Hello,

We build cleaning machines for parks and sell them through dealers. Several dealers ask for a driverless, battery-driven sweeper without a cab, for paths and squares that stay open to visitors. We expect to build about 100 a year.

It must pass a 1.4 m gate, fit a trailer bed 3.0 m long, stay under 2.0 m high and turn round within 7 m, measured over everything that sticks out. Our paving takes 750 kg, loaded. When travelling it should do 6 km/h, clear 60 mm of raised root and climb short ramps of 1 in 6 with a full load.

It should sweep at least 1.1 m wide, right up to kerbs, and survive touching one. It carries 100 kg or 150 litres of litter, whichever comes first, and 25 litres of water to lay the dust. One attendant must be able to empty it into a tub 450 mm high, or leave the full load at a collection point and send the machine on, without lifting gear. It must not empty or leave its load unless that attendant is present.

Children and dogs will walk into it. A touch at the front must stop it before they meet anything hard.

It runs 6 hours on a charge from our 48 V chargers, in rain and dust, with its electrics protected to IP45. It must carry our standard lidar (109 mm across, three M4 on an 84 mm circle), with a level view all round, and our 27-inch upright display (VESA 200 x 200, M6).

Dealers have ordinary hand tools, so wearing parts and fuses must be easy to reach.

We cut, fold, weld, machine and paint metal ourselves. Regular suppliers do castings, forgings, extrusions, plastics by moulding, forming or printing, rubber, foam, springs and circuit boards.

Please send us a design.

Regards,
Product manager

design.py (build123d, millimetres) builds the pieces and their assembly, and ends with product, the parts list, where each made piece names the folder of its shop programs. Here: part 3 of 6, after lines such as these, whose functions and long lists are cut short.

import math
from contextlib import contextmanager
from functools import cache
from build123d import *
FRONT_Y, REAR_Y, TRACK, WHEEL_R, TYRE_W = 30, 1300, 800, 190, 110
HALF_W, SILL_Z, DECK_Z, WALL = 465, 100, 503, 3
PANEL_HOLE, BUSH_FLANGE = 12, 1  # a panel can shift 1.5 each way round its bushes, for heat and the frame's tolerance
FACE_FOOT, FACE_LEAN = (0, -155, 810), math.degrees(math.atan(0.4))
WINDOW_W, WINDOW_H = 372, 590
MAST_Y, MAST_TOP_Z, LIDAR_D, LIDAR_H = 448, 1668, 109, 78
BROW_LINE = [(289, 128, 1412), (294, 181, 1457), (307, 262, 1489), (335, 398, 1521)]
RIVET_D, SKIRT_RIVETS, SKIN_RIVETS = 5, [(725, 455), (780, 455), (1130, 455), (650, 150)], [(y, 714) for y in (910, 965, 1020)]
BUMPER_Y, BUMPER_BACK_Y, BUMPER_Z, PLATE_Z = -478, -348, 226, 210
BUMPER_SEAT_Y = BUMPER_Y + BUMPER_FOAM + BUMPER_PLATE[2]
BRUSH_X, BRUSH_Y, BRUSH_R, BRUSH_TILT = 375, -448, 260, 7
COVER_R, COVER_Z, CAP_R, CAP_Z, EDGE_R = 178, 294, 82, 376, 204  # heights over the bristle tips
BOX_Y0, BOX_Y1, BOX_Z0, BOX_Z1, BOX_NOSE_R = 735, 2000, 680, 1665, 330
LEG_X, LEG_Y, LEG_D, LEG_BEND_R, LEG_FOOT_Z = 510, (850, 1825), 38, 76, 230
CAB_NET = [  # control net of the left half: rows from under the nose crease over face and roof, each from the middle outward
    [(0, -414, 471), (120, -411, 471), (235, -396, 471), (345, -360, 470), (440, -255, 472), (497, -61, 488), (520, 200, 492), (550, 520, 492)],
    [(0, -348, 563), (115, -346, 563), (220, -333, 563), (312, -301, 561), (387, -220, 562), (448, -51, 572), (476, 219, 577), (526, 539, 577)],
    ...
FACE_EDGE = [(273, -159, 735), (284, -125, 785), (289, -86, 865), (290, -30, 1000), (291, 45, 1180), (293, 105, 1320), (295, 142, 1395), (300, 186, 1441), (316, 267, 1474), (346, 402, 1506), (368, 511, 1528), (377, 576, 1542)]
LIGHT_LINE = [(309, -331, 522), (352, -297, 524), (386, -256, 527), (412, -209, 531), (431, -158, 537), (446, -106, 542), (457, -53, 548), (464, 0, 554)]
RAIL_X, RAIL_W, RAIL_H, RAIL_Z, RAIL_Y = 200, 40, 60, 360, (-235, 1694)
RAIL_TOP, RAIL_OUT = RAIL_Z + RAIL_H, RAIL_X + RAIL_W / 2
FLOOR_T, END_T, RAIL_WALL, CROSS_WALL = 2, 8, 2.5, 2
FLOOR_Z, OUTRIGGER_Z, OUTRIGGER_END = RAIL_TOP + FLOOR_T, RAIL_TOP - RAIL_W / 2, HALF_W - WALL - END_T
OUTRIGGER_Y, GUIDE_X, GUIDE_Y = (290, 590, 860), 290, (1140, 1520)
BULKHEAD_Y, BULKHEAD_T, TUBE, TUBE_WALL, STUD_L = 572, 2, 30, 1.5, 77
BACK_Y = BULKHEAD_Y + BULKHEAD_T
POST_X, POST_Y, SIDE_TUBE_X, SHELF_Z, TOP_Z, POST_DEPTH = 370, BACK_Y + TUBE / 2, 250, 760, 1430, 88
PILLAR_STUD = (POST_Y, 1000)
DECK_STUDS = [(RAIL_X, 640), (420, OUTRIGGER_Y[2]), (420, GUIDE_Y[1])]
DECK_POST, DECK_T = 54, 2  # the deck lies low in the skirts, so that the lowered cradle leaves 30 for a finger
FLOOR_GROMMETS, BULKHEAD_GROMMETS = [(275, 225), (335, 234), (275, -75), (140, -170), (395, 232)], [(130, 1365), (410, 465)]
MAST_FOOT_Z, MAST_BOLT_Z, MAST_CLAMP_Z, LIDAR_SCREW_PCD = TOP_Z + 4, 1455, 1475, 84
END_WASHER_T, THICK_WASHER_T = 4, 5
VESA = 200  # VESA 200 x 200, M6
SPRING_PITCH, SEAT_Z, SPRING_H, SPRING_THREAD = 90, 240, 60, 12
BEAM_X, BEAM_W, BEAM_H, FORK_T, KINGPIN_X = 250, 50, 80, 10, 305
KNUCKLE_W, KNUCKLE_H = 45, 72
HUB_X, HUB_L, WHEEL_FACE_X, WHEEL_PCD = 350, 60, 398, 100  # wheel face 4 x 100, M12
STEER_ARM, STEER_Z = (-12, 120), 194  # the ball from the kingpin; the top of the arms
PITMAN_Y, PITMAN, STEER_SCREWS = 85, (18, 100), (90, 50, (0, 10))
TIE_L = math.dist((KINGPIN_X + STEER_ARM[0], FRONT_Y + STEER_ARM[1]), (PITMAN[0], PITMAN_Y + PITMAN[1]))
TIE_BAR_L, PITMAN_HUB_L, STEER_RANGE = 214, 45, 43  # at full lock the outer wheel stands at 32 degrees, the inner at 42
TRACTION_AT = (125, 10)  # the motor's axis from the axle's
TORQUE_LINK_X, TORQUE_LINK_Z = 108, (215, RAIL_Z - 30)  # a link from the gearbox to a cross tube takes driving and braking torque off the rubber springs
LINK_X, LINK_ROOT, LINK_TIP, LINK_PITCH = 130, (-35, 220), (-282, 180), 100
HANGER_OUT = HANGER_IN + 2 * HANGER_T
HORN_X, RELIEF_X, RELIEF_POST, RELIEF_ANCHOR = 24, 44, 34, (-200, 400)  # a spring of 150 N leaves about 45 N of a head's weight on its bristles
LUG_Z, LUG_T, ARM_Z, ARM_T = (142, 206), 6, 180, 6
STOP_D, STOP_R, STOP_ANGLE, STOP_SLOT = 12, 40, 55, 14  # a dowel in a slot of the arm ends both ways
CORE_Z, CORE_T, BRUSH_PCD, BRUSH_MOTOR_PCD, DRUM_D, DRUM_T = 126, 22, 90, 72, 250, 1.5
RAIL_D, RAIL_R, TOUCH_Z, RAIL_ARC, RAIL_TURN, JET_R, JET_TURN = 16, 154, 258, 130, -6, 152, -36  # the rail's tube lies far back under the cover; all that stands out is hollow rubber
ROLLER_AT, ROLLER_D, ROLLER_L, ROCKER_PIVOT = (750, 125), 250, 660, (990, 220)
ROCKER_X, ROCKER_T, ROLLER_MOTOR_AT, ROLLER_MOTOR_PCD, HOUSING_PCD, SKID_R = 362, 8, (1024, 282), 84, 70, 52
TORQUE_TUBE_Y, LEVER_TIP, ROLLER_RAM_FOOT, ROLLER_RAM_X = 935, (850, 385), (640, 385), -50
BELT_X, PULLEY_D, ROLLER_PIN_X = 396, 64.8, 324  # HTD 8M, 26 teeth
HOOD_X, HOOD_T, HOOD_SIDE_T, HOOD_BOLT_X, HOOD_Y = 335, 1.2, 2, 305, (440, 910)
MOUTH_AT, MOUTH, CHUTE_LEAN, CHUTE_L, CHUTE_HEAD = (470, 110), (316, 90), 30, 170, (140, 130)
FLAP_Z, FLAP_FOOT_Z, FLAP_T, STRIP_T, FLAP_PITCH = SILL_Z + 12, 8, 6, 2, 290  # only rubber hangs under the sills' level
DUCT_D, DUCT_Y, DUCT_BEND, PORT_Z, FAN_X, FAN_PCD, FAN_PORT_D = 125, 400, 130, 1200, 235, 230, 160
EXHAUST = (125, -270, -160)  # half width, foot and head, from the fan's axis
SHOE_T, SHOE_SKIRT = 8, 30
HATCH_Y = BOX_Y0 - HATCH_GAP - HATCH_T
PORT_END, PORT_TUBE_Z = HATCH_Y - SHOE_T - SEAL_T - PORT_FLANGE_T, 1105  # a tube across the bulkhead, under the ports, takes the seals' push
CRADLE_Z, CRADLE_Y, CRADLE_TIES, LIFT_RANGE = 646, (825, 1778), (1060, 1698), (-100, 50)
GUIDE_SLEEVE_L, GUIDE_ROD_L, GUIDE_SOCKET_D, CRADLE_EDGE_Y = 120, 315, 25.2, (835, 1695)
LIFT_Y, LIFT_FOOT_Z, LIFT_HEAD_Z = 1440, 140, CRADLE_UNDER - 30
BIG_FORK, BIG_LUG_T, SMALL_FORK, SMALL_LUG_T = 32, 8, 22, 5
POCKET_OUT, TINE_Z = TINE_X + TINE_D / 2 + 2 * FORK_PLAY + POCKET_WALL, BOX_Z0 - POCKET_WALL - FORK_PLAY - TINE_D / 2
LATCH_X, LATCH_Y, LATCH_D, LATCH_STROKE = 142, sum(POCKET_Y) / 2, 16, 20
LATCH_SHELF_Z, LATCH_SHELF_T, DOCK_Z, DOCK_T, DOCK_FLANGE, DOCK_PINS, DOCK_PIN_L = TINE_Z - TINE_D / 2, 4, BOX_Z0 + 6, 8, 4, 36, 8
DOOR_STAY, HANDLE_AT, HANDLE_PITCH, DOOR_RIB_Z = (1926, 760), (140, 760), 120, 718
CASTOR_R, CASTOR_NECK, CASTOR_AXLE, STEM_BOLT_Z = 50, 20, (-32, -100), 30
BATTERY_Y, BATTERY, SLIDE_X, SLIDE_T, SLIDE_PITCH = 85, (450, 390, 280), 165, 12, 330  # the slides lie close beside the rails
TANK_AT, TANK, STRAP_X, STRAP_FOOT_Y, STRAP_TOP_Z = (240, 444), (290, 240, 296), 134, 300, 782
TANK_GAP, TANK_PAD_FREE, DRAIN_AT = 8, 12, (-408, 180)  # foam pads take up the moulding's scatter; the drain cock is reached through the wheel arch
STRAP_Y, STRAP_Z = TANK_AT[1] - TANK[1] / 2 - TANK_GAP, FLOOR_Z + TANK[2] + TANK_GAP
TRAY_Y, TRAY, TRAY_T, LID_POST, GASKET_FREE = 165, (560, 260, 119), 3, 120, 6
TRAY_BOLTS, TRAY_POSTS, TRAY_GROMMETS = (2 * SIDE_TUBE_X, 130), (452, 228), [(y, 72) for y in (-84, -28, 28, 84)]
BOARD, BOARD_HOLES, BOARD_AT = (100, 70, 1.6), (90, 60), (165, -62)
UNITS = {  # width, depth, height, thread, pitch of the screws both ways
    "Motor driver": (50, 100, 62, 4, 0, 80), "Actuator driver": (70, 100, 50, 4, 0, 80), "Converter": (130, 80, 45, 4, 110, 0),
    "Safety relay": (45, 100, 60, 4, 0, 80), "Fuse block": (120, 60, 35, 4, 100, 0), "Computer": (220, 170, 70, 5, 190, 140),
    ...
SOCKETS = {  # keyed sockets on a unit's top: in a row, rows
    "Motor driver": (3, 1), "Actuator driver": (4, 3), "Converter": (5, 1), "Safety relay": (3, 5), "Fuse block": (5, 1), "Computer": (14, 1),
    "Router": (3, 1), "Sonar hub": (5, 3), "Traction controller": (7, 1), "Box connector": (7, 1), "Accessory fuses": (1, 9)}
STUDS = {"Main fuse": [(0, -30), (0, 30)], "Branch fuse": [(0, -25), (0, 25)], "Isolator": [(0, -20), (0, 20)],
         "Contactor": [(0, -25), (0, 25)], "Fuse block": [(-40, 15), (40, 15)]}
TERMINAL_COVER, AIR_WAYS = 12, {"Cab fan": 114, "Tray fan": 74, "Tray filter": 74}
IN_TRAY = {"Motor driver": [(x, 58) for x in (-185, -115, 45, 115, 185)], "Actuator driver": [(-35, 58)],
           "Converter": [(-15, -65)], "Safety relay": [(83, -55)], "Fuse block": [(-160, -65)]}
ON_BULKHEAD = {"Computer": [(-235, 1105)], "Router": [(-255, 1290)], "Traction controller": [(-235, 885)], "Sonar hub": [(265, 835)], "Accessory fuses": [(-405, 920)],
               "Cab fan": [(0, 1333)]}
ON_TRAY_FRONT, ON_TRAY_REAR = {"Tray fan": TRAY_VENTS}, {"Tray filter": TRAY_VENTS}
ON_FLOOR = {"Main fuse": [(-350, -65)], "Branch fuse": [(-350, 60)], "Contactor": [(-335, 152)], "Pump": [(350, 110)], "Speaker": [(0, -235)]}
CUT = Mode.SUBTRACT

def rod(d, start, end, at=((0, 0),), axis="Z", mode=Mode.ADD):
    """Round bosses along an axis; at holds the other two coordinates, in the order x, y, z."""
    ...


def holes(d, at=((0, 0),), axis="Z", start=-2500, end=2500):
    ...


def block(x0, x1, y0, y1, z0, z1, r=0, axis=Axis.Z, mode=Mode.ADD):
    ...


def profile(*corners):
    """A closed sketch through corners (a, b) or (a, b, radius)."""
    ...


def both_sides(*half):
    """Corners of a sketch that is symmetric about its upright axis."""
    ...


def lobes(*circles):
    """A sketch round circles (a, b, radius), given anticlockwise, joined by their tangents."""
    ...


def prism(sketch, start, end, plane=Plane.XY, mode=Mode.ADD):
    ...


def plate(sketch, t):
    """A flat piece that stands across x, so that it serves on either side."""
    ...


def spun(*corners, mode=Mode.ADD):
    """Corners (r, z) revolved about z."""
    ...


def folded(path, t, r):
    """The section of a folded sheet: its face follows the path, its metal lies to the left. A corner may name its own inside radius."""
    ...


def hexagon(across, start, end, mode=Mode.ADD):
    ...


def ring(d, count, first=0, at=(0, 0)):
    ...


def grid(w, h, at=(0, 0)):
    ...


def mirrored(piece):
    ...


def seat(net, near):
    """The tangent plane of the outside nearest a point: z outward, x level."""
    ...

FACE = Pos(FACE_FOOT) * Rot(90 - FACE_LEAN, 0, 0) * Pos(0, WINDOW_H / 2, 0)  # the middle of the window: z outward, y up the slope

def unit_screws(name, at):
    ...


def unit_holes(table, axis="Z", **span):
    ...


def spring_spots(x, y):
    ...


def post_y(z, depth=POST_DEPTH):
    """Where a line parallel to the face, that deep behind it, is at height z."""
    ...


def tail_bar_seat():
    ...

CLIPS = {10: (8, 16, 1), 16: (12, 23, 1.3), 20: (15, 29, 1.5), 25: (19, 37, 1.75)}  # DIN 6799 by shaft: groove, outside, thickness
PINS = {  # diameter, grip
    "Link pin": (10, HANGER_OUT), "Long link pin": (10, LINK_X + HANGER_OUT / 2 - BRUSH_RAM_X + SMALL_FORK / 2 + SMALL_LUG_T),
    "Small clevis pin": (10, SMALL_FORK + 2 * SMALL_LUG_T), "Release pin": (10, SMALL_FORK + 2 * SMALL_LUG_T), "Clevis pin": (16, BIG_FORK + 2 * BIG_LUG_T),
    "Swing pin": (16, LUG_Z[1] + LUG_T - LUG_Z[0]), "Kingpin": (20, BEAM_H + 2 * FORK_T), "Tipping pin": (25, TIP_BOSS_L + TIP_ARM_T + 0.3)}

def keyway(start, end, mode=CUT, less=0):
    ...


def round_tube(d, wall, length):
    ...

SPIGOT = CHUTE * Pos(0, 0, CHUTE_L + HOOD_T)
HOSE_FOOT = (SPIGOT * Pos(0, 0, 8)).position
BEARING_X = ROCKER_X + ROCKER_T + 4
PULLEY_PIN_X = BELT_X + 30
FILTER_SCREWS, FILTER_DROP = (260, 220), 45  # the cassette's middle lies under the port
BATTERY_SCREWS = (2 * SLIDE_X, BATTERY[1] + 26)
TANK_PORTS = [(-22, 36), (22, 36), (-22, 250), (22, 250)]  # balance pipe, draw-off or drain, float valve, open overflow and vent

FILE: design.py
def make_tank_strap():
    with BuildPart() as p:
        plate(folded([(STRAP_FOOT_Y - 12, FLOOR_Z), (STRAP_Y, FLOOR_Z), (STRAP_Y, STRAP_Z, 24), (BULKHEAD_Y, STRAP_Z), (BULKHEAD_Y, STRAP_TOP_Z + 12)], 2, 2), 30)
        holes(6.6, [(0, STRAP_FOOT_Y)])
        holes(6.6, [(0, STRAP_TOP_Z)], "Y")
    return p.part


def pan(w, d, h, t):
    """A sheet folded up on four sides, open at the corners."""
    prism(folded([(-w / 2, h), (-w / 2, 0), (w / 2, 0), (w / 2, h)], t, t), 2 * t + 2 - d / 2, d / 2 - 2 * t - 2, Plane.XZ)
    prism(folded([(-d / 2, h), (-d / 2, 0), (d / 2, 0), (d / 2, h)], t, t), 2 * t + 2 - w / 2, w / 2 - 2 * t - 2, Plane.YZ)


def make_control_tray():
    with BuildPart() as p:
        pan(*TRAY, TRAY_T)
        holes(44, TRAY_GROMMETS, "X")
        holes(6.6, grid(*TRAY_BOLTS))
        holes(5.5, grid(*TRAY_POSTS))
        holes(3.4, grid(*BOARD_HOLES, BOARD_AT))
        unit_holes(IN_TRAY)
        unit_holes(ON_TRAY_FRONT, "Y", end=0)
        unit_holes(ON_TRAY_REAR, "Y", start=0)
    return p.part


def make_tray_corner():
    with BuildPart() as p:
        block(-4, 4, -4, 4, 0, TRAY[2])
    return p.part


def make_control_lid():
    with BuildPart() as p:
        pan(TRAY[0] + 8, TRAY[1] + 8, 22, 2)
        holes(5.5, grid(*TRAY_POSTS))
    return p.part


def make_lid_gasket():
    w, d = TRAY[0] / 2, TRAY[1] / 2
    with BuildPart() as p:
        block(-w, w, -d, d, 0, GASKET_FREE, 3)
        block(8 - w, w - 8, 8 - d, d - 8, 0, GASKET_FREE, 3, mode=CUT)
    return p.part


def make_output_board():
    with BuildPart() as p:
        block(-BOARD[0] / 2, BOARD[0] / 2, -BOARD[1] / 2, BOARD[1] / 2, 0, BOARD[2])
        holes(3.2, grid(*BOARD_HOLES))
    return p.part


# ---------------------------------------------------------------- standard parts
PITCH = {3: 0.5, 4: 0.7, 5: 0.8, 6: 1, 8: 1.25, 10: 1.5, 12: 1.75, 16: 2}
ACROSS = {3: 5.5, 4: 7, 5: 8, 6: 10, 8: 13, 10: 16, 12: 18, 16: 24}
KEY = {3: 2.5, 4: 3, 5: 4, 6: 5, 8: 6, 10: 8, 12: 10}
NUT_H = {5: (4.7, 6.2), 6: (5.2, 7), 8: (6.8, 9.2), 10: (8.4, 11.4), 16: (14.8, 19.6)}
BEARINGS = {6204: (20, 28.6, 47, 14), 6205: (25, 33.6, 52, 15)}


def make_cap_screw(d, length):
    with BuildPart() as p:
        rod(d, -length, 0)
        rod(8.5 if d == 5 else ACROSS[d], 0, d)
        hexagon(KEY[d], 0.45 * d, d, CUT)
    return p.part


def make_button_screw(d, length):
    r, h = {4: 3.8, 5: 4.75, 6: 5.25, 8: 7}[d], 0.55 * d
    with BuildPart() as p:
        spun((0, -length), (d / 2, -length), (d / 2, 0), (r, 0), (r, 0.15 * h), (0.9 * r, 0.4 * h), (0.4 * r, h), (0, h))
        hexagon(0.6 * d, 0.35 * h, h, CUT)
    return p.part


def make_hex_bolt(d, length):
    with BuildPart() as p:
        rod(d, -length, 0)
        hexagon(ACROSS[round(d)], 0, 0.625 * d)
    return p.part


def make_lock_nut(d):
    with BuildPart() as p:
        hexagon(ACROSS[d], 0, NUT_H[d][0])
        rod(0.9 * ACROSS[d], 0, NUT_H[d][1])
        holes(d)
    return p.part


def make_thin_nut():
    with BuildPart() as p:
        hexagon(ACROSS[10], 0, 5)
        holes(10)
    return p.part


def make_washer(bore, d, t):
    return round_tube(d, (d - bore) / 2, t)


def make_clip(shaft, outside=0):
    groove, d, t = CLIPS[shaft]
    d = outside or d
    with BuildPart() as p:
        rod(d, 0, t)
        holes(groove)
        block(0, d, -0.31 * groove, 0.31 * groove, 0, t, mode=CUT)
    return p.part


def make_spring_pin(d, length):
    return round_tube(d + 0.06, 0.19 * d, length)  # as fitted, without its slit


def make_stop_dowel():
    r = STOP_D / 2 + 0.02
    with BuildPart() as p:
        spun((0, 0), (r - 0.6, 0), (r, 2), (r, 73), (r - 0.6, 75), (0, 75))
    return p.part


def make_spring_anchor():
    """A grooved pin; the neck for the spring's hook lies at z = 0."""
    with BuildPart() as p:
        spun((0, -31), (3.5, -31), (4.03, -29), (4.03, -1.5), (2.8, -1.5), (2.8, 1.5), (4, 1.5), (4, 9, 1), (0, 9))
    return p.part


def make_door_handle():
    half = HANDLE_PITCH / 2
    with BuildPart() as p:
        prism(folded([(half + 7, 0), (half + 7, 48), (-half - 7, 48), (-half - 7, 0)], 14, 8), -10, 10, Plane.XZ)
        holes(6, grid(HANDLE_PITCH, 0), end=12)
    return p.part


def make_set_screw():
    with BuildPart() as p:
        spun((0, -6), (1.9, -6), (2.5, -5.4), (2.5, 0), (0, 0))
        hexagon(2.5, -2.5, 0, CUT)
    return p.part


def make_clinch_nut():
    with BuildPart() as p:
        spun((3, -0.9), (4.35, -0.9), (4.35, 0), (5.5, 0), (5.5, 4), (3, 4))
    return p.part


def make_tube_plug():
    with BuildPart() as p:
        spun((0, -11), (5.5, -11), (6.1, -9), (6.45, 0), (RAIL_D / 2, 0), (RAIL_D / 2, 5, 4), (0, 5))
    return p.part


def make_trim_rivet():
    r = RIVET_D / 2
    with BuildPart() as p:
        spun((0, -8), (r - 1, -8), (r + 0.4, -WALL - 0.3), (r - 0.1, -WALL - 0.3), (r - 0.1, 0), (5.5, 0), (5.5, 0.5), (3, 2, 3), (0, 2))
    return p.part


def make_insert():
    with BuildPart() as p:
        rod(7, -10, 0)
        holes(6)
    return p.part


def make_spacer(d, length):
    with BuildPart() as p:
        hexagon(ACROSS[d], 0, length)
        holes(d)
    return p.part


def make_inner_ring(size):
    bore, race, _, width = BEARINGS[size]
    with BuildPart() as p:
        rod(race, 0, width)
        rod(race + 8, 3, width - 3)  # the row of balls, between the seals
        holes(bore)
    return p.part


def make_outer_ring(size):
    _, race, d, width = BEARINGS[size]
    with BuildPart() as p:
        rod(d, 0, width)
        holes(race + 0.1)
        holes(race + 8.1, start=2.97, end=width - 2.97)
    return p.part


def make_grommet(hole, bore, t, lip=3):
    # Where several cables pierce a membrane, it is drawn open
    a, b, c = bore / 2, hole / 2, hole / 2 + 3
    with BuildPart() as p:
        spun((a, -2), (b + lip, -2), (b + lip, 0), (b, 0), (b, t), (c, t), (c, t + 2), (a, t + 2))
    return p.part


# ---------------------------------------------------------------- bought running gear and drives
def make_wheel():
    half, face = TYRE_W / 2, WHEEL_FACE_X - TRACK / 2
    with BuildPart() as p:
        spun((34.1, face), (92, face), (96, 12 - half), (110, 8 - half), (112, 4 - half), (150, -half, 60), (WHEEL_R, 6 - half, 24), (WHEEL_R, half - 6, 24), (150, half, 60),
             (112, half - 4), (110, half - 8), (96, half - 12), (88, face + 22, 8), (70, face + 5, 8), (34.1, face + 5))
        for z in (-20, -8, 8, 20):  # tread
            spun((WHEEL_R - 5, z - 2), (WHEEL_R + 1, z - 2.5), (WHEEL_R + 1, z + 2.5), (WHEEL_R - 5, z + 2), mode=CUT)
        holes(13, ring(WHEEL_PCD, 4, 45))
    return p.part


def make_rubber_spring():
    """A rubber cone between a steel foot and a steel cup: soft upright and stiff across, so that it also locates the axle."""
    with BuildPart() as p:
        spun((0, 0), (22, 0), (22, 8), (26, 14), (35, 14), (35, SPRING_H, 4), (0, SPRING_H))
        holes(10, end=SPRING_THREAD)
        holes(10, start=SPRING_H - SPRING_THREAD)
    return p.part


def make_torque_link():
    eyes = [(0, z) for z in TORQUE_LINK_Z]
    with BuildPart() as p:
        rod(12, *TORQUE_LINK_Z)
        rod(30, 2 - SMALL_FORK / 2, SMALL_FORK / 2 - 2, eyes, "X")
        rod(18, -SMALL_FORK / 2, SMALL_FORK / 2, eyes, "X")  # the bushes' inner sleeves, which the screws clamp
        holes(10.2, eyes, "X")
    return p.part

def make_axle_housing():
    seat_z, ear = SEAT_Z - WHEEL_R, (GUIDE_Y[1] - REAR_Y, TORQUE_LINK_Z[0] - WHEEL_R)
    with BuildPart() as p:
        rod(60, -378, 378, axis="X")
        prism(lobes((0, 0, 88), (*TRACTION_AT, 76)), 60, 155, Plane.YZ)
        for x in (TORQUE_LINK_X - SMALL_FORK / 2 - SMALL_LUG_T, TORQUE_LINK_X + SMALL_FORK / 2):
            prism(lobes((ear[0] - 40, ear[1], 24), (*ear, 14)), x, x + SMALL_LUG_T, Plane.YZ)
        holes(10.5, [ear], "X")
        for x in (-RAIL_X, RAIL_X):
            block(x - 33, x + 33, -77, 77, seat_z - FORK_T, seat_z, 12)
            block(x - 25, x + 25, -24, 24, 0, seat_z - FORK_T)
            holes(11, spring_spots(x, 0))
        holes(30.1, axis="X", start=170)
        holes(30.1, axis="X", end=-170)
    return p.part


def make_half_shaft():
    with BuildPart() as p:
        spun((0, 170.1 - WHEEL_FACE_X), (15, 170.1 - WHEEL_FACE_X), (15, -14), (64, -14), (64, 0), (34, 0), (34, 16, 6), (0, 16))
        holes(12, ring(WHEEL_PCD, 4, 45))
    return p.part


def make_traction_motor():
    with BuildPart() as p:
        rod(136, 0, 165)
        for z in range(0, 161, 20):
            rod(148, z, z + 5)
    return p.part


def make_parking_brake():
    with BuildPart() as p:
        spun((0, 0), (58, 0), (58, 40, 5), (0, 40))
    return p.part


def make_motor_encoder():
    with BuildPart() as p:
        spun((0, 0), (26, 0), (26, 18, 3), (0, 18))
    return p.part


def make_steering_motor():
    with BuildPart() as p:
        block(-56, 56, -45, 52, 0, 84, 14)
        rod(40, -6, 0)
        rod(76, 52, 175, [(28, 44)], "Y")
        rod(44, 84, 104)  # absolute angle sensor
        holes(25.1, end=60)
        holes(8, grid(*STEER_SCREWS), end=18)
    return p.part


def keyed_shaft(inside, shoulder, end):
    """An output shaft of 20 with its key, and M8 in its end; it points to -z."""
    with BuildPart() as p:
        spun((0, -end), (9.3, -end), (9.99, 0.7 - end), (9.99, -shoulder), (12.5, -shoulder), (12.5, inside - 0.1), (0, inside - 0.1))
        keyway(1 - end, -shoulder - 1, Mode.ADD, 0.02)
        holes(8, end=20 - end)
    return p.part


STEER_FACE_Z = WHEEL_R + BEAM_H / 2 + 8
STEER_SHAFT_END, BRUSH_SHAFT_END = STEER_FACE_Z - STEER_Z + 14, ARM_Z - CORE_Z + 5


def make_steering_shaft():
    return keyed_shaft(60, STEER_SHAFT_END + 1 - PITMAN_HUB_L, STEER_SHAFT_END)


def make_rod_end():
    with BuildPart() as p:
        rod(28, -5, 5)
        rod(10, 12, 48, axis="Y")
        Sphere(9.55, mode=CUT)
    return p.part


def make_rod_end_ball():
    with BuildPart() as p:
        Sphere(9.5)
        rod(30, -7, 7, mode=Mode.INTERSECT)
        holes(10.05)
    return p.part


def make_brush_motor():
    with BuildPart() as p:
        spun((0, -4), (25, -4), (25, 0), (45, 0), (45, 70), (40, 72), (40, 160), (42, 160), (42, 175, 5), (0, 175))
        holes(25.1, end=50)
        holes(6, ring(BRUSH_MOTOR_PCD, 4, 45), end=14)
    return p.part


def make_brush_shaft():
    return keyed_shaft(50, ARM_Z - CORE_Z - 40, BRUSH_SHAFT_END)


def make_disc_brush():
    under, tufts = CORE_Z - CORE_T, 48
    with BuildPart() as p:
        spun((BRUSH_R - 55, 0), (BRUSH_R, 0), (140, under), (105, under))
        parting = extrude(Plane.XZ * profile((BRUSH_R - 7, -1), (BRUSH_R + 4, -1), (143, under + 1), (137, under + 1)), 1, both=True, mode=Mode.PRIVATE)
        with PolarLocations(0, tufts):
            add(parting, mode=CUT)
        spun((20.2, under), (148, under), (148, CORE_Z, 6), (20.2, CORE_Z))
        holes(9, ring(BRUSH_PCD, 3, 90))
    return p.part


RAM_SIZES = {  # eye, its width and radius, neck, gear case, tube, rod
    "small": (10, 21, 11, 25, 40, 32, 18), "middle": (10, 21, 11, 25, 50, 38, 20), "big": (16, 31, 20, 50, 70, 56, 30)}
# Size, eye to eye when drawn in, and the slot in the rod's eye. In their slots the brushes float through their whole lift.
# The roller's actuator only pushes: its rod slides out freely on a spline when the roller rides up.
RAMS = {"Brush": ("small", 273, -14), "Roller": ("small", 189, 0), "Door": ("middle", 295, 0), "Lift": ("big", 340, 0), "Tipping": ("big", 540, 0)}


def ram_case(name, pin="X"):
    """A screw actuator along z from its foot's eye; the motor lies beside the tube, toward +y."""
    size, closed, slot = RAMS[name]
    eye, width, r, neck, case, tube, d = RAM_SIZES[size]
    with BuildPart() as p:
        prism(profile(*both_sides((r, -r, r - 1), (r, neck))), -width / 2, width / 2, Plane.YZ if pin == "X" else Plane.XZ)
        block(-case / 2, case / 2, -case / 2, 1.4 * case, neck, neck + case, case / 4)
        rod(tube, neck, closed - 2 * r + min(slot, 0))
        rod(0.86 * case, neck, neck + 2.8 * case, [(0, 0.92 * case)])
        holes(d + 0.1, start=neck + case - 10)
        holes(eye + 0.05, axis=pin)
    return p.part


def ram_rod(name):
    size, closed, slot = RAMS[name]
    eye, width, r, neck, case, _, d = RAM_SIZES[size]
    with BuildPart() as p:
        rod(d, neck + case - 10 - closed, min(slot, 0) - 0.3 * r)
        for radius, mode in ((r, Mode.ADD), (eye / 2 + 0.025, CUT)):
            if slot:
                prism(lobes((0, 0, radius), (0, slot, radius)), -width / 2, width / 2, Plane.YZ, mode)
            else:
                rod(2 * radius, -width / 2, width / 2, axis="X", mode=mode)
    return p.part


def make_brush_actuator():
    return ram_case("Brush")


def make_brush_actuator_rod():
    return ram_rod("Brush")


def make_roller_actuator():
    return ram_case("Roller")


def make_roller_actuator_rod():
    return ram_rod("Roller")


def make_door_actuator():
    return ram_case("Door", "Y")


def make_door_actuator_rod():
    return ram_rod("Door")


def make_lift_actuator():
    return ram_case("Lift", "Y")


def make_lift_actuator_rod():
    return ram_rod("Lift")


def make_tipping_actuator():
    return ram_case("Tipping")


def make_tipping_actuator_rod():
    return ram_rod("Tipping")


def make_roller_brush():
    with BuildPart() as p:
        with BuildSketch(mode=Mode.PRIVATE) as rows:
            Circle(40)
            with PolarLocations(0, 8):
                add(profile((30, -4), (ROLLER_D / 2, -11), (ROLLER_D / 2, 11), (30, 4)))
            Circle(ROLLER_D / 2 - 0.2, mode=Mode.INTERSECT)
        add(Solid.extrude_linear_with_rotation(rows.face(), (0, 0, 0), (0, 0, ROLLER_PIN_X - 4), -60))  # chevron rows herd the litter to the chute
        mirror(about=Plane.XY)
        rod(44, -ROLLER_L / 2, ROLLER_L / 2)
        holes(25.2)
        block(-3.1, 3.1, -23, 23, ROLLER_PIN_X - 3.05, ROLLER_L / 2, mode=CUT)  # takes the shaft's cross pin
    return p.part


def make_roller_motor():
    with BuildPart() as p:
        spun((0, -192), (55, -192, 8), (55, -68), (45, -68), (45, -14), (55, -14), (55, 0), (20, 0), (20, 3), (0, 3))
        holes(25.1, start=-50)
        holes(6, ring(ROLLER_MOTOR_PCD, 4, 45), start=-14)
    return p.part


def make_roller_motor_shaft():
    return keyed_shaft(50, BELT_X - ROCKER_X - 2, BELT_X - ROCKER_X + 38)


def timing_pulley():
    r = PULLEY_D / 2  # the teeth of pulleys and belt are left undrawn
    spun((10, -2), (r + 4, -2), (r + 4, 0), (r, 0), (r, 22), (r + 4, 22), (r + 4, 24), (20, 24), (20, 38), (10, 38))


def make_motor_pulley():
    with BuildPart() as p:
        timing_pulley()
        keyway(-2, 38)
        holes(5, [(0, PULLEY_PIN_X - BELT_X)], "X", start=0)
    return p.part


def make_roller_pulley():
    with BuildPart() as p:
        timing_pulley()
        spun((10, BEARING_X + 14 - BELT_X), (14, BEARING_X + 14 - BELT_X), (14, 0), (10, 0))
        holes(6, [(0, PULLEY_PIN_X - BELT_X)], "Y")
    return p.part


def make_belt():
    with BuildPart() as p:
        for r, mode in ((PULLEY_D / 2 + 2.6, Mode.ADD), (PULLEY_D / 2 + 0.05, CUT)):
            prism(lobes((*ROLLER_AT, r), (*ROLLER_MOTOR_AT, r)), 1, 21, Plane.YZ, mode)
    return p.part


def make_fan_housing():
    half, foot, head = EXHAUST
    with BuildPart() as p:
        rod(308, 0, 110)
        block(-half, half, foot - 2, 0, 0, 110)
        rod(130, 110, 225)
        rod(304, 2, 108, mode=CUT)
        block(2 - half, half - 2, foot, 0, 2, 108, mode=CUT)
        block(2 - half, half - 2, foot, head, 0, 2, mode=CUT)
        holes(FAN_PORT_D - 4, end=2)
        rod(14, 0, 14, ring(FAN_PCD, 4, 45))
        holes(6, ring(FAN_PCD, 4, 45), end=12)
        holes(16.1, start=100, end=180)
    return p.part


def make_fan_wheel():
    with BuildPart() as p:
        with BuildSketch(Plane.XY.offset(20)):
            with PolarLocations(103, 9):
                Rectangle(82, 2, rotation=40)
        extrude(amount=78)
        spun((70, 18), (140, 18), (140, 20), (70, 20))
        spun((0, 80), (18, 80), (18, 98), (140, 98), (140, 100), (8, 100), (8, 179.9), (0, 179.9))
    return p.part


def make_filter():
    with BuildPart() as p:
        block(-150, 150, -140, 140, 0, 110, 8)
        block(-118, 118, -125, 125, 0, 50, mode=CUT)
        for x in range(-120, 121, 20):  # pleats
            block(x - 4, x + 4, -120, 120, 65, 110, mode=CUT)
        rod(50, -45, 45, [(-162, 55)], "X")  # shaker
        holes(6, grid(*FILTER_SCREWS), end=14)
    return p.part


def make_duct_hose():
    knee = HOSE_FOOT.Z + (HOSE_FOOT.Y - DUCT_Y) / math.tan(math.radians(CHUTE_LEAN))
    with BuildPart() as p:
        with BuildLine(Plane.YZ) as path:
            FilletPolyline((HOSE_FOOT.Y, HOSE_FOOT.Z), (DUCT_Y, knee), (DUCT_Y, PORT_Z), (BULKHEAD_Y - 4, PORT_Z), radius=DUCT_BEND)
        with BuildSketch(Plane(HOSE_FOOT, (1, 0, 0), Plane(SPIGOT).z_dir)):
            Circle(DUCT_D / 2 + 1.5)
            Circle(DUCT_D / 2 - 0.15, mode=CUT)
        sweep(path=path.line)
        with Locations(*[(0, DUCT_Y, z) for z in range(FLOOR_Z + 25, PORT_Z - DUCT_BEND, 40)]):
            add(round_tube(DUCT_D + 10, 4, 5))
    return p.part


def make_band_clamp():
    with BuildPart() as p:
        rod(DUCT_D + 4.2, 0, 12)
        block(DUCT_D / 2, DUCT_D / 2 + 8, -8, 8, 2, 10)
        holes(DUCT_D + 3)
    return p.part


def make_castor_fork():
    y, z = CASTOR_AXLE
    top = -CASTOR_NECK
    with BuildPart() as p:
        plate(lobes((y, z, 12), (8, top - 24, 12), (-12, top - 24, 12)), 42)
        block(-17, 17, -60, 40, z - 20, top - 22, mode=CUT)
        rod(50, top - 14, top)
        rod(LEG_D - 2, top, 0)
        rod(LEG_D - 4.4, 0, 50)
        holes(6.6, [(0, STEM_BOLT_Z)], "Y")
        rod(10, -22, 22, [CASTOR_AXLE], "X")
        prism(profile((15, top - 20), (62, top - 12), (62, top - 7), (15, top - 14)), -14, 14, Plane.YZ)  # brake pedal
    return p.part


def make_castor_wheel():
    with BuildPart() as p:
        spun((5.05, -16.5), (14, -16.5), (18, -9), (34, -9), (38, -15), (CASTOR_R, -15, 8), (CASTOR_R, 15, 8), (38, 15), (34, 9), (18, 9), (14, 16.5), (5.05, 16.5))
    return p.part


# ---------------------------------------------------------------- bought electrics
def make_battery():
    w, d, h = BATTERY
    with BuildPart() as p:
        block(-w / 2, w / 2, -d / 2, d / 2, 0, h, 12)
        block(-SLIDE_X - 20, SLIDE_X + 20, -d / 2 - 25, d / 2 + 25, 0, 4, 6)
        rod(32, -w / 2 - 8, -w / 2, [(-110, 230), (110, 230)], "X")  # terminals
        rod(16, -w / 2 - 8, -w / 2, [(160, 250)], "X")  # CAN socket
        block(-70, 70, -d / 2 - 22, -d / 2, 150, 166)
        block(-58, 58, -d / 2 - 14, -d / 2, 150, 166, mode=CUT)
        holes(9, grid(*BATTERY_SCREWS))
    return p.part


def sockets(name):
    (w, d), (count, rows) = UNITS[name][:2], SOCKETS.get(name, (0, 0))
    return [((k - (count - 1) / 2) * (w // count // 5 * 5), 10 - d / 2 + 20 * row) for row in range(rows) for k in range(count)]


def make_unit(name, fins=0):
    """A bought unit standing on z = 0, tapped from below, with fins, keyed sockets or sealed terminal covers on its top."""
    w, d, h, thread = UNITS[name][:4]
    with BuildPart() as p:
        block(-w / 2, w / 2, -d / 2, d / 2, 0, h, 5)
        if fins:
            with Locations((0, 15, h)), GridLocations((w - 12) / fins, 0, fins, 1):
                Box(4, d - 30, 24, mode=CUT)
        for x, y in sockets(name):
            block(x - 6, x + 6, y - 8, y + 8, h, h + 6)
        for x, y in STUDS.get(name, ()):
            block(x - 18, x + 18, y - 9, y + 9, h, h + TERMINAL_COVER, 8)
        holes(thread, unit_screws(name, (0, 0)), end=12)
    return p.part


def make_air_unit(name):
    """A fan or an outlet behind its finger guards; wheel and filter mat are left undrawn"""
    r = AIR_WAYS[name] / 2
    rows = int((r - 6) // 8)
    with BuildPart() as p:
        add(make_unit(name))
        for y in range(-8 * rows, 8 * rows + 1, 8):
            half = round(math.sqrt(r ** 2 - (abs(y) + 3) ** 2))
            block(-half, half, y - 3, y + 3, 0, UNITS[name][2], mode=CUT)
    return p.part


def make_isolator():
    with BuildPart() as p:
        add(make_unit("Isolator"))
        rod(34, -16, 0)  # the knob
        block(-5, 5, -16, 16, -40, -16, 3)
    return p.part


def make_box_latch():
    with BuildPart() as p:
        add(make_unit("Box latch"))
        holes(LATCH_D + 0.1, [(0, TINE_Z - LATCH_SHELF_Z)], "X", start=-LATCH_STROKE - 10)
    return p.part


def make_latch_bolt():
    """A screw drives it through the tine into the pocket's cheek; its nose draws the box into line."""
    tip, r = POCKET_OUT + 6 - LATCH_X, LATCH_D / 2
    with BuildPart() as p:
        spun((0, -10), (r, -10), (r, tip - 6), (r - 3.5, tip), (0, tip))
    return p.part


def make_dock_socket():
    with BuildPart() as p:
        add(make_unit("Dock socket"))
        holes(14.2, grid(DOCK_PINS, 0), start=UNITS["Dock socket"][2] - DOCK_PIN_L - 1)
    return p.part


def make_dock_plug():
    w, d, h = UNITS["Dock plug"][:3]
    with BuildPart() as p:
        block(-w / 2, w / 2, -d / 2, d / 2, 0, DOCK_FLANGE, 5)
        block(-29, 29, -d / 2, d / 2, 0, h, 5)
        add([Solid.make_cone(7, 1.5, DOCK_PIN_L, Plane((x, y, h))) for x, y in grid(DOCK_PINS, 0)])  # guide pins
        unit_holes({"Dock plug": [(0, 0)]})
    return p.part


def make_pump():
    with BuildPart() as p:
        add(make_unit("Pump"))
        rod(66, -75, 25, [(0, 50)], "Y")
        block(-38, 38, 25, 72, 20, 88, 10, Axis.Y)
    return p.part


def make_speaker():
    with BuildPart() as p:
        add(make_unit("Speaker"))
        add(Solid.make_cone(36, 10, 22, Plane((0, -30, 50), z_dir=(0, 1, 0))), mode=CUT)
    return p.part


DISPLAY_FRONT, DISPLAY_BACK = 9, POST_DEPTH - TUBE / 2 - 3


def make_display():
    with BuildPart() as p:
        block(-195, 195, -305, 305, 14, DISPLAY_BACK - DISPLAY_FRONT, 8)
        block(-125, 125, -125, 125, 0, 14, 12)
        holes(6, grid(VESA, VESA), end=14)
    return p.part


def make_lidar():
    r = LIDAR_D / 2
    with BuildPart() as p:
        spun((0, 0), (r, 0), (r, 22), (r - 1.5, 23), (r - 1.5, 66), (r, 67), (r, LIDAR_H), (0, LIDAR_H))
        holes(4, ring(LIDAR_SCREW_PCD, 3, 90), end=10)
        holes(4, ring(LIDAR_SCREW_PCD, 3, 90), start=LIDAR_H - 10)
    return p.part


ANTENNA_THREAD = 15.875  # 5/8-11 UNC


def make_antenna():
    with BuildPart() as p:
        spun((0, 0), (20, 0), (32, 12), (32, 38, 12), (0, 38))
        holes(ANTENNA_THREAD, end=20)
    return p.part


def make_front_camera():
    with BuildPart() as p:
        spun((0, 0), (41.9, 0), (41.9, 26), (36, 26), (22, 19), (16, 19), (12, 25, 8), (0, 26))
    return p.part


def make_depth_camera():
    with BuildPart() as p:
        block(-66, 66, -13, 13, 0, 16, 10)
        holes(14, [(-44, 0), (0, 0), (44, 0)], start=14)
    return p.part


def make_fisheye():
    with BuildPart() as p:
        spun((0, 0), (15, 0), (15, 23), (12, 23), (10, 31, 8), (0, 31))
    return p.part


def panel_unit(bezel, high, d, depth, dome=1):
    """A unit for a round hole, with its bezel on z = 0."""
    with BuildPart() as p:
        spun((0, -depth), (d / 2 - 1, -depth), (d / 2 - 0.05, 2 - depth), (d / 2 - 0.05, 0), (bezel / 2, 0), (bezel / 2, high, dome), (0.3 * bezel, high), (0.3 * bezel, high - 0.6), (0, high - 0.6))
    return p.part


def make_sonar():
    return panel_unit(26, 3, 20, 22)


def make_small_camera():
    return panel_unit(18, 3, 14, 18)


def make_stop_button():
    return panel_unit(32, 16, 22, 34, 5)


def make_key_switch():
    with BuildPart() as p:
        add(panel_unit(30, 6, 22, 34, 2))
        block(-1.2, 1.2, -5, 5, -12, 6, mode=CUT)  # the attendant carries the key
    return p.part


def make_load_cell():
    return panel_unit(32, BOX_Z0 - CRADLE_Z - RAIL_H / 2, 20, 14, 2)


def make_light_sensor():
    return panel_unit(38, 6, 20, 18, 4)


def make_charge_socket():
    return panel_unit(62, 8, 44, 40, 4)


def make_water_filler():
    with BuildPart() as p:
        add(panel_unit(62, 6, 44, 40, 3))
        block(-16, 16, -3, 3, 5, 10)
    return p.part


def barbed(d, high, depth=11):
    with BuildPart() as p:
        add(panel_unit(d + 6, high, d, depth, 4))
        spun((d / 2 - 1, -4.3), (d / 2 + 0.6, -4.3), (d / 2 - 1, -10))
    return p.part


def make_tank_fitting():
    return barbed(16, 30)


def make_float_valve():
    return barbed(32, 30, 80)


def make_overflow_elbow():
    return barbed(32, 36)


def make_drain_cock():
    with BuildPart() as p:
        add(panel_unit(22, 20, 16, 30, 4))
        block(-2, 2, -7, 7, -48, -30, 2, Axis.X)  # its wing
    return p.part


def make_tail_lamp():
    with BuildPart() as p:
        block(-50, 50, -15, 15, 0, 10, 12)
        rod(13.9, -10, 0)
    return p.part


def make_safety_edge():
    with BuildPart() as p:
        plate(profile((-11, 0), (11, 0), (8, 16, 6), (-8, 16, 6)), 286)
    return p.part


def make_rail_edge():
    """The contact strip on a touch rail."""
    with BuildPart() as p:
        with BuildSketch(Plane.XZ.rotated((0, 0, -90 - RAIL_ARC / 2))):
            add(profile((RAIL_R, -11), (EDGE_R, -8, 7), (EDGE_R, 8, 7), (RAIL_R, 11)))
            with Locations((RAIL_R, 0)):
                Circle(RAIL_D / 2 + 0.05, mode=CUT)
        revolve(axis=Axis.Z, revolution_arc=RAIL_ARC)
    return p.part


def make_cradle_edge():
    with BuildPart() as p:
        prism(profile(*both_sides((8, -12, 7), (8, 22, 1))), -CRADLE_EDGE_Y[1], -CRADLE_EDGE_Y[0], Plane.XZ)
    return p.part


def make_jet():
    with BuildPart() as p:
        spun((1.5, -28), (3, -28), (3, -20), (4.97, -18), (4.97, 15), (8, 15), (8, 26), (4, 34), (1.5, 34))
    return p.part


def cord(points, d):
    with BuildPart() as p:
        with BuildLine() as path:
            Spline(*points)
        with BuildSketch(Plane(path.line @ 0, z_dir=path.line % 0)):
            Circle(d / 2)
        sweep(path=path.line)
    return p.part


def over_cab(line, height):
    return [(seat(CAB_NET, near) * Pos(0, 0, height)).position for near in line]


def make_left_light_strip():
    return cord(LIGHT_LINE, 11)


def make_right_light_strip():
    return mirrored(make_left_light_strip())


def make_left_brow_light():
    return cord(over_cab(BROW_LINE, 4.5), 9)


def make_right_brow_light():
    return mirrored(make_left_brow_light())


def make_left_cheek_seal():
    """A welt on the cheek's edge, which lies on the face."""
    return cord(over_cab(FACE_EDGE, 2.4), 6)


def make_right_cheek_seal():
    return mirrored(make_left_cheek_seal())


def make_reflector():
    with BuildPart() as p:
        spun((0, 0), (9, 0), (9, 3, 2), (0, 3))
    return p.part


def make_rub_strip():
    with BuildPart() as p:
        block(-6, 6, -108, 108, 0, FLAP_T, 5)
    return p.part


# ---------------------------------------------------------------- where each copy goes, in the order of assembly
PLACES, BODIES, JOINS, ORDER = {}, {"frame": []}, [], [[]]
JOINTS, LOOPS, DRIVES, STOPS, SPRINGS, COUPLES, FOLLOWERS = [], [], [], [], [], [], []
UP, DOWN, FRONT, REAR, OUT, IN = (0, 0, 1), (0, 0, -1), (0, -1, 0), (0, 1, 0), (1, 0, 0), (-1, 0, 0)
FLAT = Plane((0, 0, 0), UP, REAR).location  # lays an upright plate down
HAND = {"x": 1}


def sides(*only):
    """What is fitted in this loop is written for the left side, and comes again on the right."""
    for side in only or ("left", "right"):
        HAND["x"] = 1 if side == "left" else -1
        yield side
    HAND["x"] = 1


def handed(v):
    x, y, z = v
    return [round(HAND["x"] * x, 5), round(y, 5), round(z, 5)]


def facing(origin, z, x=None):
    return Plane(origin, x or (REAR if z in (OUT, IN) else OUT), z).location


def aim(x, foot, head):
    """At foot (y, z), with z toward head."""
    return Pos(x, *foot) * Rot(-math.degrees(math.atan2(head[0] - foot[0], head[1] - foot[1])), 0, 0)


def fit(piece, place, body="frame", come=None, travel=60, step=None, path=None, **joins):
    """Places one copy, which comes along its own z unless told otherwise; step="same" puts it in with the copy before."""
    plane = Plane(place)
    step = {"path": [handed(move) for move in path]} if path else step
    PLACES.setdefault(piece, []).append(Plane(handed(plane.origin), Vector(handed(plane.x_dir)) * HAND["x"], handed(plane.z_dir)).location)
    copy = f"{piece}-{len(PLACES[piece])}"
    BODIES.setdefault(body, []).append(copy)
    JOINS.extend([copy, other, kind] for kind, others in joins.items() for other in ([others] if isinstance(others, str) else others))
    if step == "same":
        ORDER[-1][-1]["put"].append(copy)
    else:
        ORDER[-1].append({"put": [copy], **(step or ({"from": handed(come or plane.z_dir), "travel": travel} if ORDER[-1] else {}))})
    return copy


@contextmanager
def aside(name, come=None, travel=100, path=None, pushed=None):
    """What is fitted in this block is built on the bench, and goes in as one; pushed holds what gives way to it."""
    ORDER.append([])
    yield
    steps = ORDER.pop()
    way = {"path": [handed(move) for move in path]} if path else {"from": handed(come), "travel": travel}
    ORDER[-1] += [{"group": name, "steps": steps}, {"put": ["@" + name], **way, **({"aside": pushed} if pushed else {})}]


def screws(piece, face, spots=((0, 0),), body="frame", nut_at=None, nut_path=None, clear=2, path=None):
    """Screws that bear on this face; nut_at is the grip down to their lock nuts."""
    size, length = piece.split()[-1].split("x")
    for spot in spots:
        fit(piece, face * Pos(*spot), body, travel=int(length) + clear, path=path)
        if nut_at:
            fit(f"Lock nut {size}", face * Pos(*spot, -nut_at) * Rot(180, 0, 0), body, travel=int(length) - nut_at + 2, path=nut_path)


def bushed(bush, screw, face, spots, body="frame"):
    for spot in spots:
        fit(bush, face * Pos(*spot) * Rot(180, 0, 0), body, Plane(face).z_dir, 10)
    screws(screw, face * Pos(0, 0, BUSH_FLANGE), spots, body)


def pin(piece, head, body="frame", before=(), clip=None):
    """A headed pin that goes in along the z of head, and its clip; before holds the moves that bring it there."""
    d, grip = PINS[piece]
    copy = fit(piece, head, body, path=[-Plane(head).z_dir * (grip + 12), *before])
    fit(clip or f"Clip {CLIPS[d][0]}", head * Pos(0, 0, grip + 0.62) * Rot(0, 0, 90 - 90 * HAND["x"]), body, -Plane(head).x_dir, d + 4, snap=copy)


def joint(name, on, moves, at, axis, span=None, kind="hinge", **more):
    """On the right side a hinge keeps its sense as a mirror image."""
    way = [v * (HAND["x"] if kind == "hinge" else 1) for v in handed(axis)]
    JOINTS.append({"name": name, "type": kind, "on": on, "moves": moves, "at": handed(at), "axis": way, **({"range": list(span)} if span else {}), **more})


def loop(first, second, at, axis):
    LOOPS.append({"between": [first, second], "at": handed(at), "axis": list(axis)})


def drive(name, by, rated, peak, speed, brake=False):
    DRIVES.append({"joint": name, "by": list(by), "rated": rated, "peak": peak, "speed": speed, "brake": brake})


def actuator(name, piece, x, foot, head, on, moves, come, turn=0, travel=60):
    """A screw actuator between two pins; it closes a loop. In a slotted eye the pin is drawn at the end that lifts"""
    place, body = aim(x, foot, head), f"{name} actuator"
    with aside(body, come, travel):
        parts = fit(piece, place * Rot(0, 0, turn), body), fit(f"{piece} rod", place * Pos(0, 0, math.dist(foot, head)), f"{body} rod", step="same")
    joint(f"{body} foot", on, body, (x, *foot), OUT)
    joint(f"{body} stroke", body, f"{body} rod", (x, *head), Plane(place).z_dir, kind="slide")
    loop(f"{body} rod", moves, (x, *head), OUT)
    return parts


def fit_frame():
    mid = RAIL_Z + RAIL_H / 2
    rails = {"left": fit("Rail", Pos(RAIL_X, 0, mid))}
    cross = {y: fit("Cross tube", Pos(0, y, mid), come=IN, weld=rails["left"]) for y in (LINK_ROOT[0], OUTRIGGER_Y[1], ROCKER_PIVOT[0], GUIDE_Y[1])}
    rails["right"] = fit("Rail", Pos(-RAIL_X, 0, mid), come=IN, weld=list(cross.values()))
    outriggers, horns = {}, []
    for side in sides():
        rail = rails[side]
        for piece, y in (*[("Outrigger", y) for y in OUTRIGGER_Y], ("Guide arm", GUIDE_Y[0]), ("Rear outrigger", GUIDE_Y[1])):
            arm = outriggers[side, y] = fit(piece, Pos(0, y, OUTRIGGER_Z) * Rot(0, 0, 90 - 90 * HAND["x"]), come=OUT, weld=rail)
            if y in GUIDE_Y:
                fit("Guide sleeve", Pos(GUIDE_X, y, RAIL_TOP), weld=arm)
            if y in OUTRIGGER_Y[1:]:
                fit("Hood sleeve", Pos(HOOD_BOLT_X, y, RAIL_TOP - RAIL_W), weld=arm)
            if y != GUIDE_Y[0]:
                fit("End plate", facing((OUTRIGGER_END, y, OUTRIGGER_Z), OUT), weld=arm)
        fit("End plate", facing((RAIL_X, RAIL_Y[1], mid), REAR, UP), weld=rail)
        for x, y in DECK_STUDS:
            fit("Deck post", Pos(x, y, RAIL_TOP), weld=outriggers.get((side, y), rail))
        for y in (FRONT_Y, REAR_Y):
            tower = fit("Spring tower", Pos(RAIL_X, y, RAIL_Z - RAIL_H / 2), come=DOWN, weld=rail)
            for spot in spring_spots(RAIL_X, y):
                fit("Spring sleeve", Pos(*spot, RAIL_Z - RAIL_H), travel=130, weld=[rail, tower])
        hangers = [fit("Hanger", Pos(LINK_X, y, z), come=DOWN, weld=cross[y]) for y, z in (LINK_ROOT, ROCKER_PIVOT)]
        fit("Ram fork", facing((LINK_X - HANGER_OUT / 2, LINK_ROOT[0], LINK_ROOT[1] + LINK_PITCH), IN, UP), travel=30, weld=hangers[0])
        for k in (-1, 1):
            fit("Lift bracket", Pos(GUIDE_X, LIFT_Y + k * (BIG_FORK + BIG_LUG_T) / 2, LIFT_FOOT_Z) * Rot(0, 0, -90), come=DOWN, weld=rail)
        horns.append(fit("Bumper horn", Pos(HORN_X, 0, 0), come=FRONT, weld=cross[LINK_ROOT[0]]))
    fit("Bumper beam", facing((0, BUMPER_SEAT_Y, BUMPER_Z), FRONT), weld=horns)
    fit("Tail bar", tail_bar_seat(), weld=[fit("Tail stay", Pos(RAIL_X, 0, 0), come=DOWN, weld=rails[side]) for side in sides()])
    for k in (-1, 1):
        fit("Small lug", Pos(ROLLER_RAM_X + k * (SMALL_FORK + SMALL_LUG_T) / 2, *ROLLER_RAM_FOOT) * Rot(90, 0, 0), come=REAR, weld=cross[OUTRIGGER_Y[1]])
        fit("Torque lug", Pos(TORQUE_LINK_X + k * (SMALL_FORK + SMALL_LUG_T) / 2, GUIDE_Y[1], TORQUE_LINK_Z[1]), come=DOWN, weld=cross[GUIDE_Y[1]])
    floor = fit("Floor", Pos(0, 0, RAIL_TOP), weld=[*rails.values(), *horns])
    posts = [fit("Rear post", Pos(POST_X, POST_Y, 0), weld=outriggers[side, OUTRIGGER_Y[1]]) for side in sides()]
    backs = [fit("Back tube", Pos(0, POST_Y, z - TUBE / 2), come=REAR, weld=posts) for z in (SHELF_Z, PORT_TUBE_Z, TOP_Z)]
    wall = fit("Bulkhead", Pos(0, BULKHEAD_Y, 0), weld=[floor, *posts, *backs])
    fronts, tops, pads = [], [], []
    for side, post in zip(sides(), posts):
        for k in (-1, 1):
            x = TANK_AT[0] + k * (TANK[0] / 2 + TANK_GAP)
            stop = fit("Tank stop", Pos(x + 1.5 * k, TANK_AT[1], FLOOR_Z), weld=floor)
            pads.append((side, facing((x, TANK_AT[1], FLOOR_Z + 39), (-k, 0, 0)), stop))
        fit("Stud post", facing((POST_X + TUBE / 2, *PILLAR_STUD), OUT), weld=post)
        fronts.append(fit("Front post", Pos(SIDE_TUBE_X, post_y(FLOOR_Z), FLOOR_Z) * Rot(-FACE_LEAN, 0, 0), weld=floor))
        tops.append(fit("Top tube", Pos(SIDE_TUBE_X, 0, TOP_Z - TUBE / 2), weld=[fronts[-1], wall]))
        shelf = fit("Shelf tube", Pos(SIDE_TUBE_X, 0, SHELF_Z - TUBE / 2), come=OUT, weld=[fronts[-1], wall])
        for spot in grid(0, TRAY_BOLTS[1], (SIDE_TUBE_X, TRAY_Y)):
            fit("Shelf sleeve", Pos(*spot, SHELF_Z - TUBE), weld=shelf)
    fit("Display plate", FACE * Pos(0, 0, -DISPLAY_BACK - 3), weld=fronts)
    fit("Mast socket", Pos(0, MAST_Y, MAST_FOOT_Z), weld=fit("Mast plate", Pos(0, MAST_Y, TOP_Z), weld=tops))
    flanges = {x: fit(flange, facing((x, PORT_END, PORT_Z), REAR), weld=fit(piece, facing((x, y, PORT_Z), REAR), weld=wall))
               for piece, flange, x, y in (("Duct port", "Port flange", 0, DUCT_Y + DUCT_BEND), ("Fan port", "Fan grille", FAN_X, BACK_Y))}
    for x, flange in flanges.items():
        name = "Fan" if x else "Port"
        seal = fit(f"{name} seal", facing((x, PORT_END + 1, PORT_Z), REAR), glue=flange)
        fit(f"{name} shoe", facing((x, HATCH_Y - SHOE_T, PORT_Z), REAR), glue=seal)
    for k, place in enumerate(PLACES["Guide sleeve"]):
        for end in (Pos(0, 0, DECK_POST - 25), Pos(0, 0, DECK_POST - GUIDE_SLEEVE_L + 25) * Rot(180, 0, 0)):
            fit("Guide bush", place * end, travel=30, press=f"Guide sleeve-{k + 1}")
    for side, place, stop in pads:
        for _ in sides(side):
            fit("Tank pad", place, glue=stop)
    fit("Duct collar", Pos(0, DUCT_Y, FLOOR_Z), glue=floor)
    for _ in sides():
        fit("Splash strip", Pos(0, 0, FLOOR_Z + 1.5) * FLAT, come=UP, glue=floor)
        for z in (70, TANK[2] - 70):
            fit("Tank pad", facing((TANK_AT[0], BULKHEAD_Y, FLOOR_Z + z), FRONT), glue=wall)
        for x, y in FLOOR_GROMMETS:
            fit("Grommet 2", Pos(x, y, RAIL_TOP), travel=10, snap=floor)
        for x, z in BULKHEAD_GROMMETS:
            fit("Grommet 2", facing((x, BULKHEAD_Y, z), REAR), travel=10, snap=wall)
        for spot in spring_spots(RAIL_X, FRONT_Y) + spring_spots(RAIL_X, REAR_Y):
            fit("Rubber spring", Pos(*spot, SEAT_Z), come=DOWN)
            screws("Cap screw M10x130", Pos(*spot, RAIL_TOP), path=[(0, 0, 140), (0, math.copysign(600, spot[1] - BULKHEAD_Y), 0)])


def fit_units(table, face, t, body="frame", path=None):
    for name, places in table.items():
        for at in places:
            fit(name, face * Pos(*at), body, travel=45)
            screws(f"Button screw M{UNITS[name][3]}x10", face * Pos(*at, -t) * Rot(180, 0, 0), unit_screws(name, (0, 0)), body, path=path)

def fit_cab_units():
    wall = facing((0, BULKHEAD_Y, 0), FRONT)
    with aside("fan", FRONT):
        parts = fit("Fan housing", wall * Pos(FAN_X, PORT_Z)), fit("Fan wheel", wall * Pos(FAN_X, PORT_Z), "fan", step="same")
    screws("Button screw M6x12", facing((FAN_X, BACK_Y, PORT_Z), REAR), ring(FAN_PCD, 4, 45))
    joint("fan", "frame", "fan", (FAN_X, BULKHEAD_Y - 140, PORT_Z), REAR)
    drive("fan", parts, 3.6, 4, 23400)
    fit_units(ON_BULKHEAD, wall, BULKHEAD_T)
    for side in sides():
        with aside(f"{side} tank", path=[(0, 0, 9), (0, -200, 0), (400, 0, 0)]):
            tank = fit("Tank", Pos(*TANK_AT, FLOOR_Z))
            for piece, (x, z) in zip(("Tank fitting", "Tank fitting", "Float valve", "Overflow elbow"), TANK_PORTS):
                fit(piece, facing((TANK_AT[0] + x, TANK_AT[1] - TANK[1] / 2, FLOOR_Z + z), FRONT), travel=100, snap=tank)
        seats = facing((STRAP_X, STRAP_Y + TANK_GAP, FLOOR_Z + TANK[2] / 2), FRONT, UP), facing((STRAP_X, TANK_AT[1], STRAP_Z - TANK_GAP), UP, REAR)
        fit("Tank strap", Pos(STRAP_X, 0, 0), path=[(0, -6, 6), (0, -60, 0)], glue=[fit("Tank pad", place, travel=20) for place in seats])
        screws("Cap screw M6x16", Pos(STRAP_X, STRAP_FOOT_Y, FLOOR_Z + 2), nut_at=2 + FLOOR_T, nut_path=[(0, 0, -15), (0, -60, 0), (0, 0, -300)])
        screws("Cap screw M6x16", facing((STRAP_X, BACK_Y, STRAP_TOP_Z), REAR), nut_at=2 + BULKHEAD_T)
        fit("Battery slide", Pos(SLIDE_X, BATTERY_Y, FLOOR_Z))
        screws("Button screw M6x12", facing((SLIDE_X, BATTERY_Y, RAIL_TOP), DOWN), grid(0, SLIDE_PITCH))
    fit("Battery", Pos(0, BATTERY_Y, FLOOR_Z + SLIDE_T), come=FRONT, travel=600)
    screws("Cap screw M8x14", Pos(0, BATTERY_Y, FLOOR_Z + SLIDE_T + 4), grid(*BATTERY_SCREWS))
    fit_units(ON_FLOOR, Pos(0, 0, FLOOR_Z), FLOOR_T)
    fit("Drain cock", Pos(*DRAIN_AT, FLOOR_Z), clamp="Floor-1")
    base = Pos(0, TRAY_Y, SHELF_Z + TRAY_T)
    under, board = base * Pos(0, 0, -TRAY_T), Pos(*BOARD_AT)
    with aside("control box", path=[(0, 0, 10), (700, 0, 0)]):
        tray = fit("Control tray", under)
        for spot in grid(TRAY[0] - 8, TRAY[1] - 8):
            fit("Tray corner", under * Pos(*spot), travel=130, weld=tray)
        fit_units(ON_TRAY_FRONT, under * facing((0, -TRAY[1] / 2, 0), FRONT), TRAY_T, path=[(0, 15, 0), (0, 0, 130)])
        fit_units(ON_TRAY_REAR, under * facing((0, TRAY[1] / 2, 0), REAR, IN), TRAY_T, path=[(0, -15, 0), (0, 0, 130)])
        fit_units(IN_TRAY, base, TRAY_T)
        for spacer, screw, spots in (("Board spacer", "Cap screw M3x8", grid(*BOARD_HOLES, BOARD_AT)), ("Lid spacer", "Button screw M5x10", grid(*TRAY_POSTS))):
            for spot in spots:
                fit(spacer, base * Pos(*spot))
                screws(screw, under * Pos(*spot) * Rot(180, 0, 0))
        fit("Output board", base * board * Pos(0, 0, 15))
        screws("Cap screw M3x8", base * board * Pos(0, 0, 15 + BOARD[2]), grid(*BOARD_HOLES))
        for _ in sides():
            for y, z in TRAY_GROMMETS:
                fit("Grommet 3", under * facing((TRAY[0] / 2 - TRAY_T, y, z), OUT), travel=10, snap=tray)
    screws("Cap screw M6x45", base, grid(*TRAY_BOLTS), nut_at=TRAY_T + TUBE, clear=130)
    fit("Display trim", FACE * Pos(0, 16 - WINDOW_H / 2, -DISPLAY_FRONT), glue=fit("Display", FACE * Pos(0, 0, -DISPLAY_BACK)))
    screws("Button screw M6x12", FACE * Pos(0, 0, -DISPLAY_BACK - 3) * Rot(180, 0, 0), grid(VESA, VESA), clear=50)


def fit_wheel(y, body):
    fit("Wheel", facing((TRACK / 2, y, WHEEL_R), OUT), body, travel=120)
    screws("Hex bolt M12x20", facing((WHEEL_FACE_X + 5, y, WHEEL_R), OUT), ring(WHEEL_PCD, 4, 45), body)
    joint(body, body.replace("front wheel", "knuckle") if y == FRONT_Y else "frame", body, (HUB_X + HUB_L / 2, y, WHEEL_R), OUT)


def fit_knuckle(side):
    body, wheel, centre = f"{side} knuckle", f"{side} front wheel", Pos(KINGPIN_X, FRONT_Y, WHEEL_R)
    hub = facing((HUB_X, FRONT_Y, WHEEL_R), OUT)
    with aside(body, OUT):
        knuckle = fit("Knuckle", centre, body)
        fit("Stub axle", hub, body, weld=knuckle)
        fit("Steering arm", Pos(KINGPIN_X, FRONT_Y, STEER_Z - 4) * FLAT, body, weld=knuckle)
        for turn in (0, 180):
            fit("Kingpin bush", centre * Rot(turn, 0, 0) * Pos(0, 0, -KNUCKLE_H / 2), body, UP if turn else DOWN, press=knuckle)
    pin("Kingpin", facing((KINGPIN_X, FRONT_Y, SEAT_Z), DOWN, IN))
    with aside(f"{side} hub", OUT):
        seat_ = fit("Front hub", hub, wheel)
        for end in (hub * Pos(0, 0, 15) * Rot(180, 0, 0), None, hub * Pos(0, 0, HUB_L - 15)):
            if end:
                fit("Hub bearing outer", end, wheel, press=seat_)
                fit("Hub bearing inner", end, body, step="same")
            else:
                fit("Hub spacer", hub * Pos(0, 0, 15), body)
    fit("Thick washer", hub * Pos(0, 0, HUB_L), body)
    fit("Lock nut M16", hub * Pos(0, 0, HUB_L + THICK_WASHER_T), body)
    joint(f"{side} kingpin", "frame", body, centre.position, UP)


def fit_tie_rod(side):
    body = f"{side} tie rod"
    inner, outer = Vector(PITMAN[0], PITMAN_Y + PITMAN[1], STEER_Z + 9), Vector(KINGPIN_X + STEER_ARM[0], FRONT_Y + STEER_ARM[1], STEER_Z + 9)
    gap = (TIE_L - TIE_BAR_L) / 2
    for at, arm in ((inner, "pitman"), (outer, f"{side} knuckle")):
        fit("Washer M10", Pos(at.X, at.Y, STEER_Z), arm, REAR)
    with aside(body, REAR, 80):
        fit("Tie bar", Plane(inner, UP, outer - inner).location * Pos(0, 0, gap), body)
        for at, to, arm in ((inner, outer, "pitman"), (outer, inner, f"{side} knuckle")):
            way = (to - at).normalized()
            eye = Plane(at, way.cross(Vector(UP)), UP).location
            with aside(f"{side} rod end at the {arm}", -way, 30):
                fit("Rod end", eye, body)
                fit("Rod end ball", eye, arm, step="same")
                fit("Thin nut M10", Plane(at + way * (gap - 5), way.cross(Vector(UP)), way).location, body)
    screws("Cap screw M10x40", facing((inner.X, inner.Y, STEER_Z - 8), DOWN), body="pitman", nut_at=24)
    screws("Cap screw M10x40", facing((outer.X, outer.Y, STEER_Z - 8), DOWN), body=f"{side} knuckle", nut_at=24)
    joint(f"{side} tie rod ball", "pitman", body, inner, UP)  # both ends are balls, but work in one plane
    loop(body, f"{side} knuckle", outer, UP)
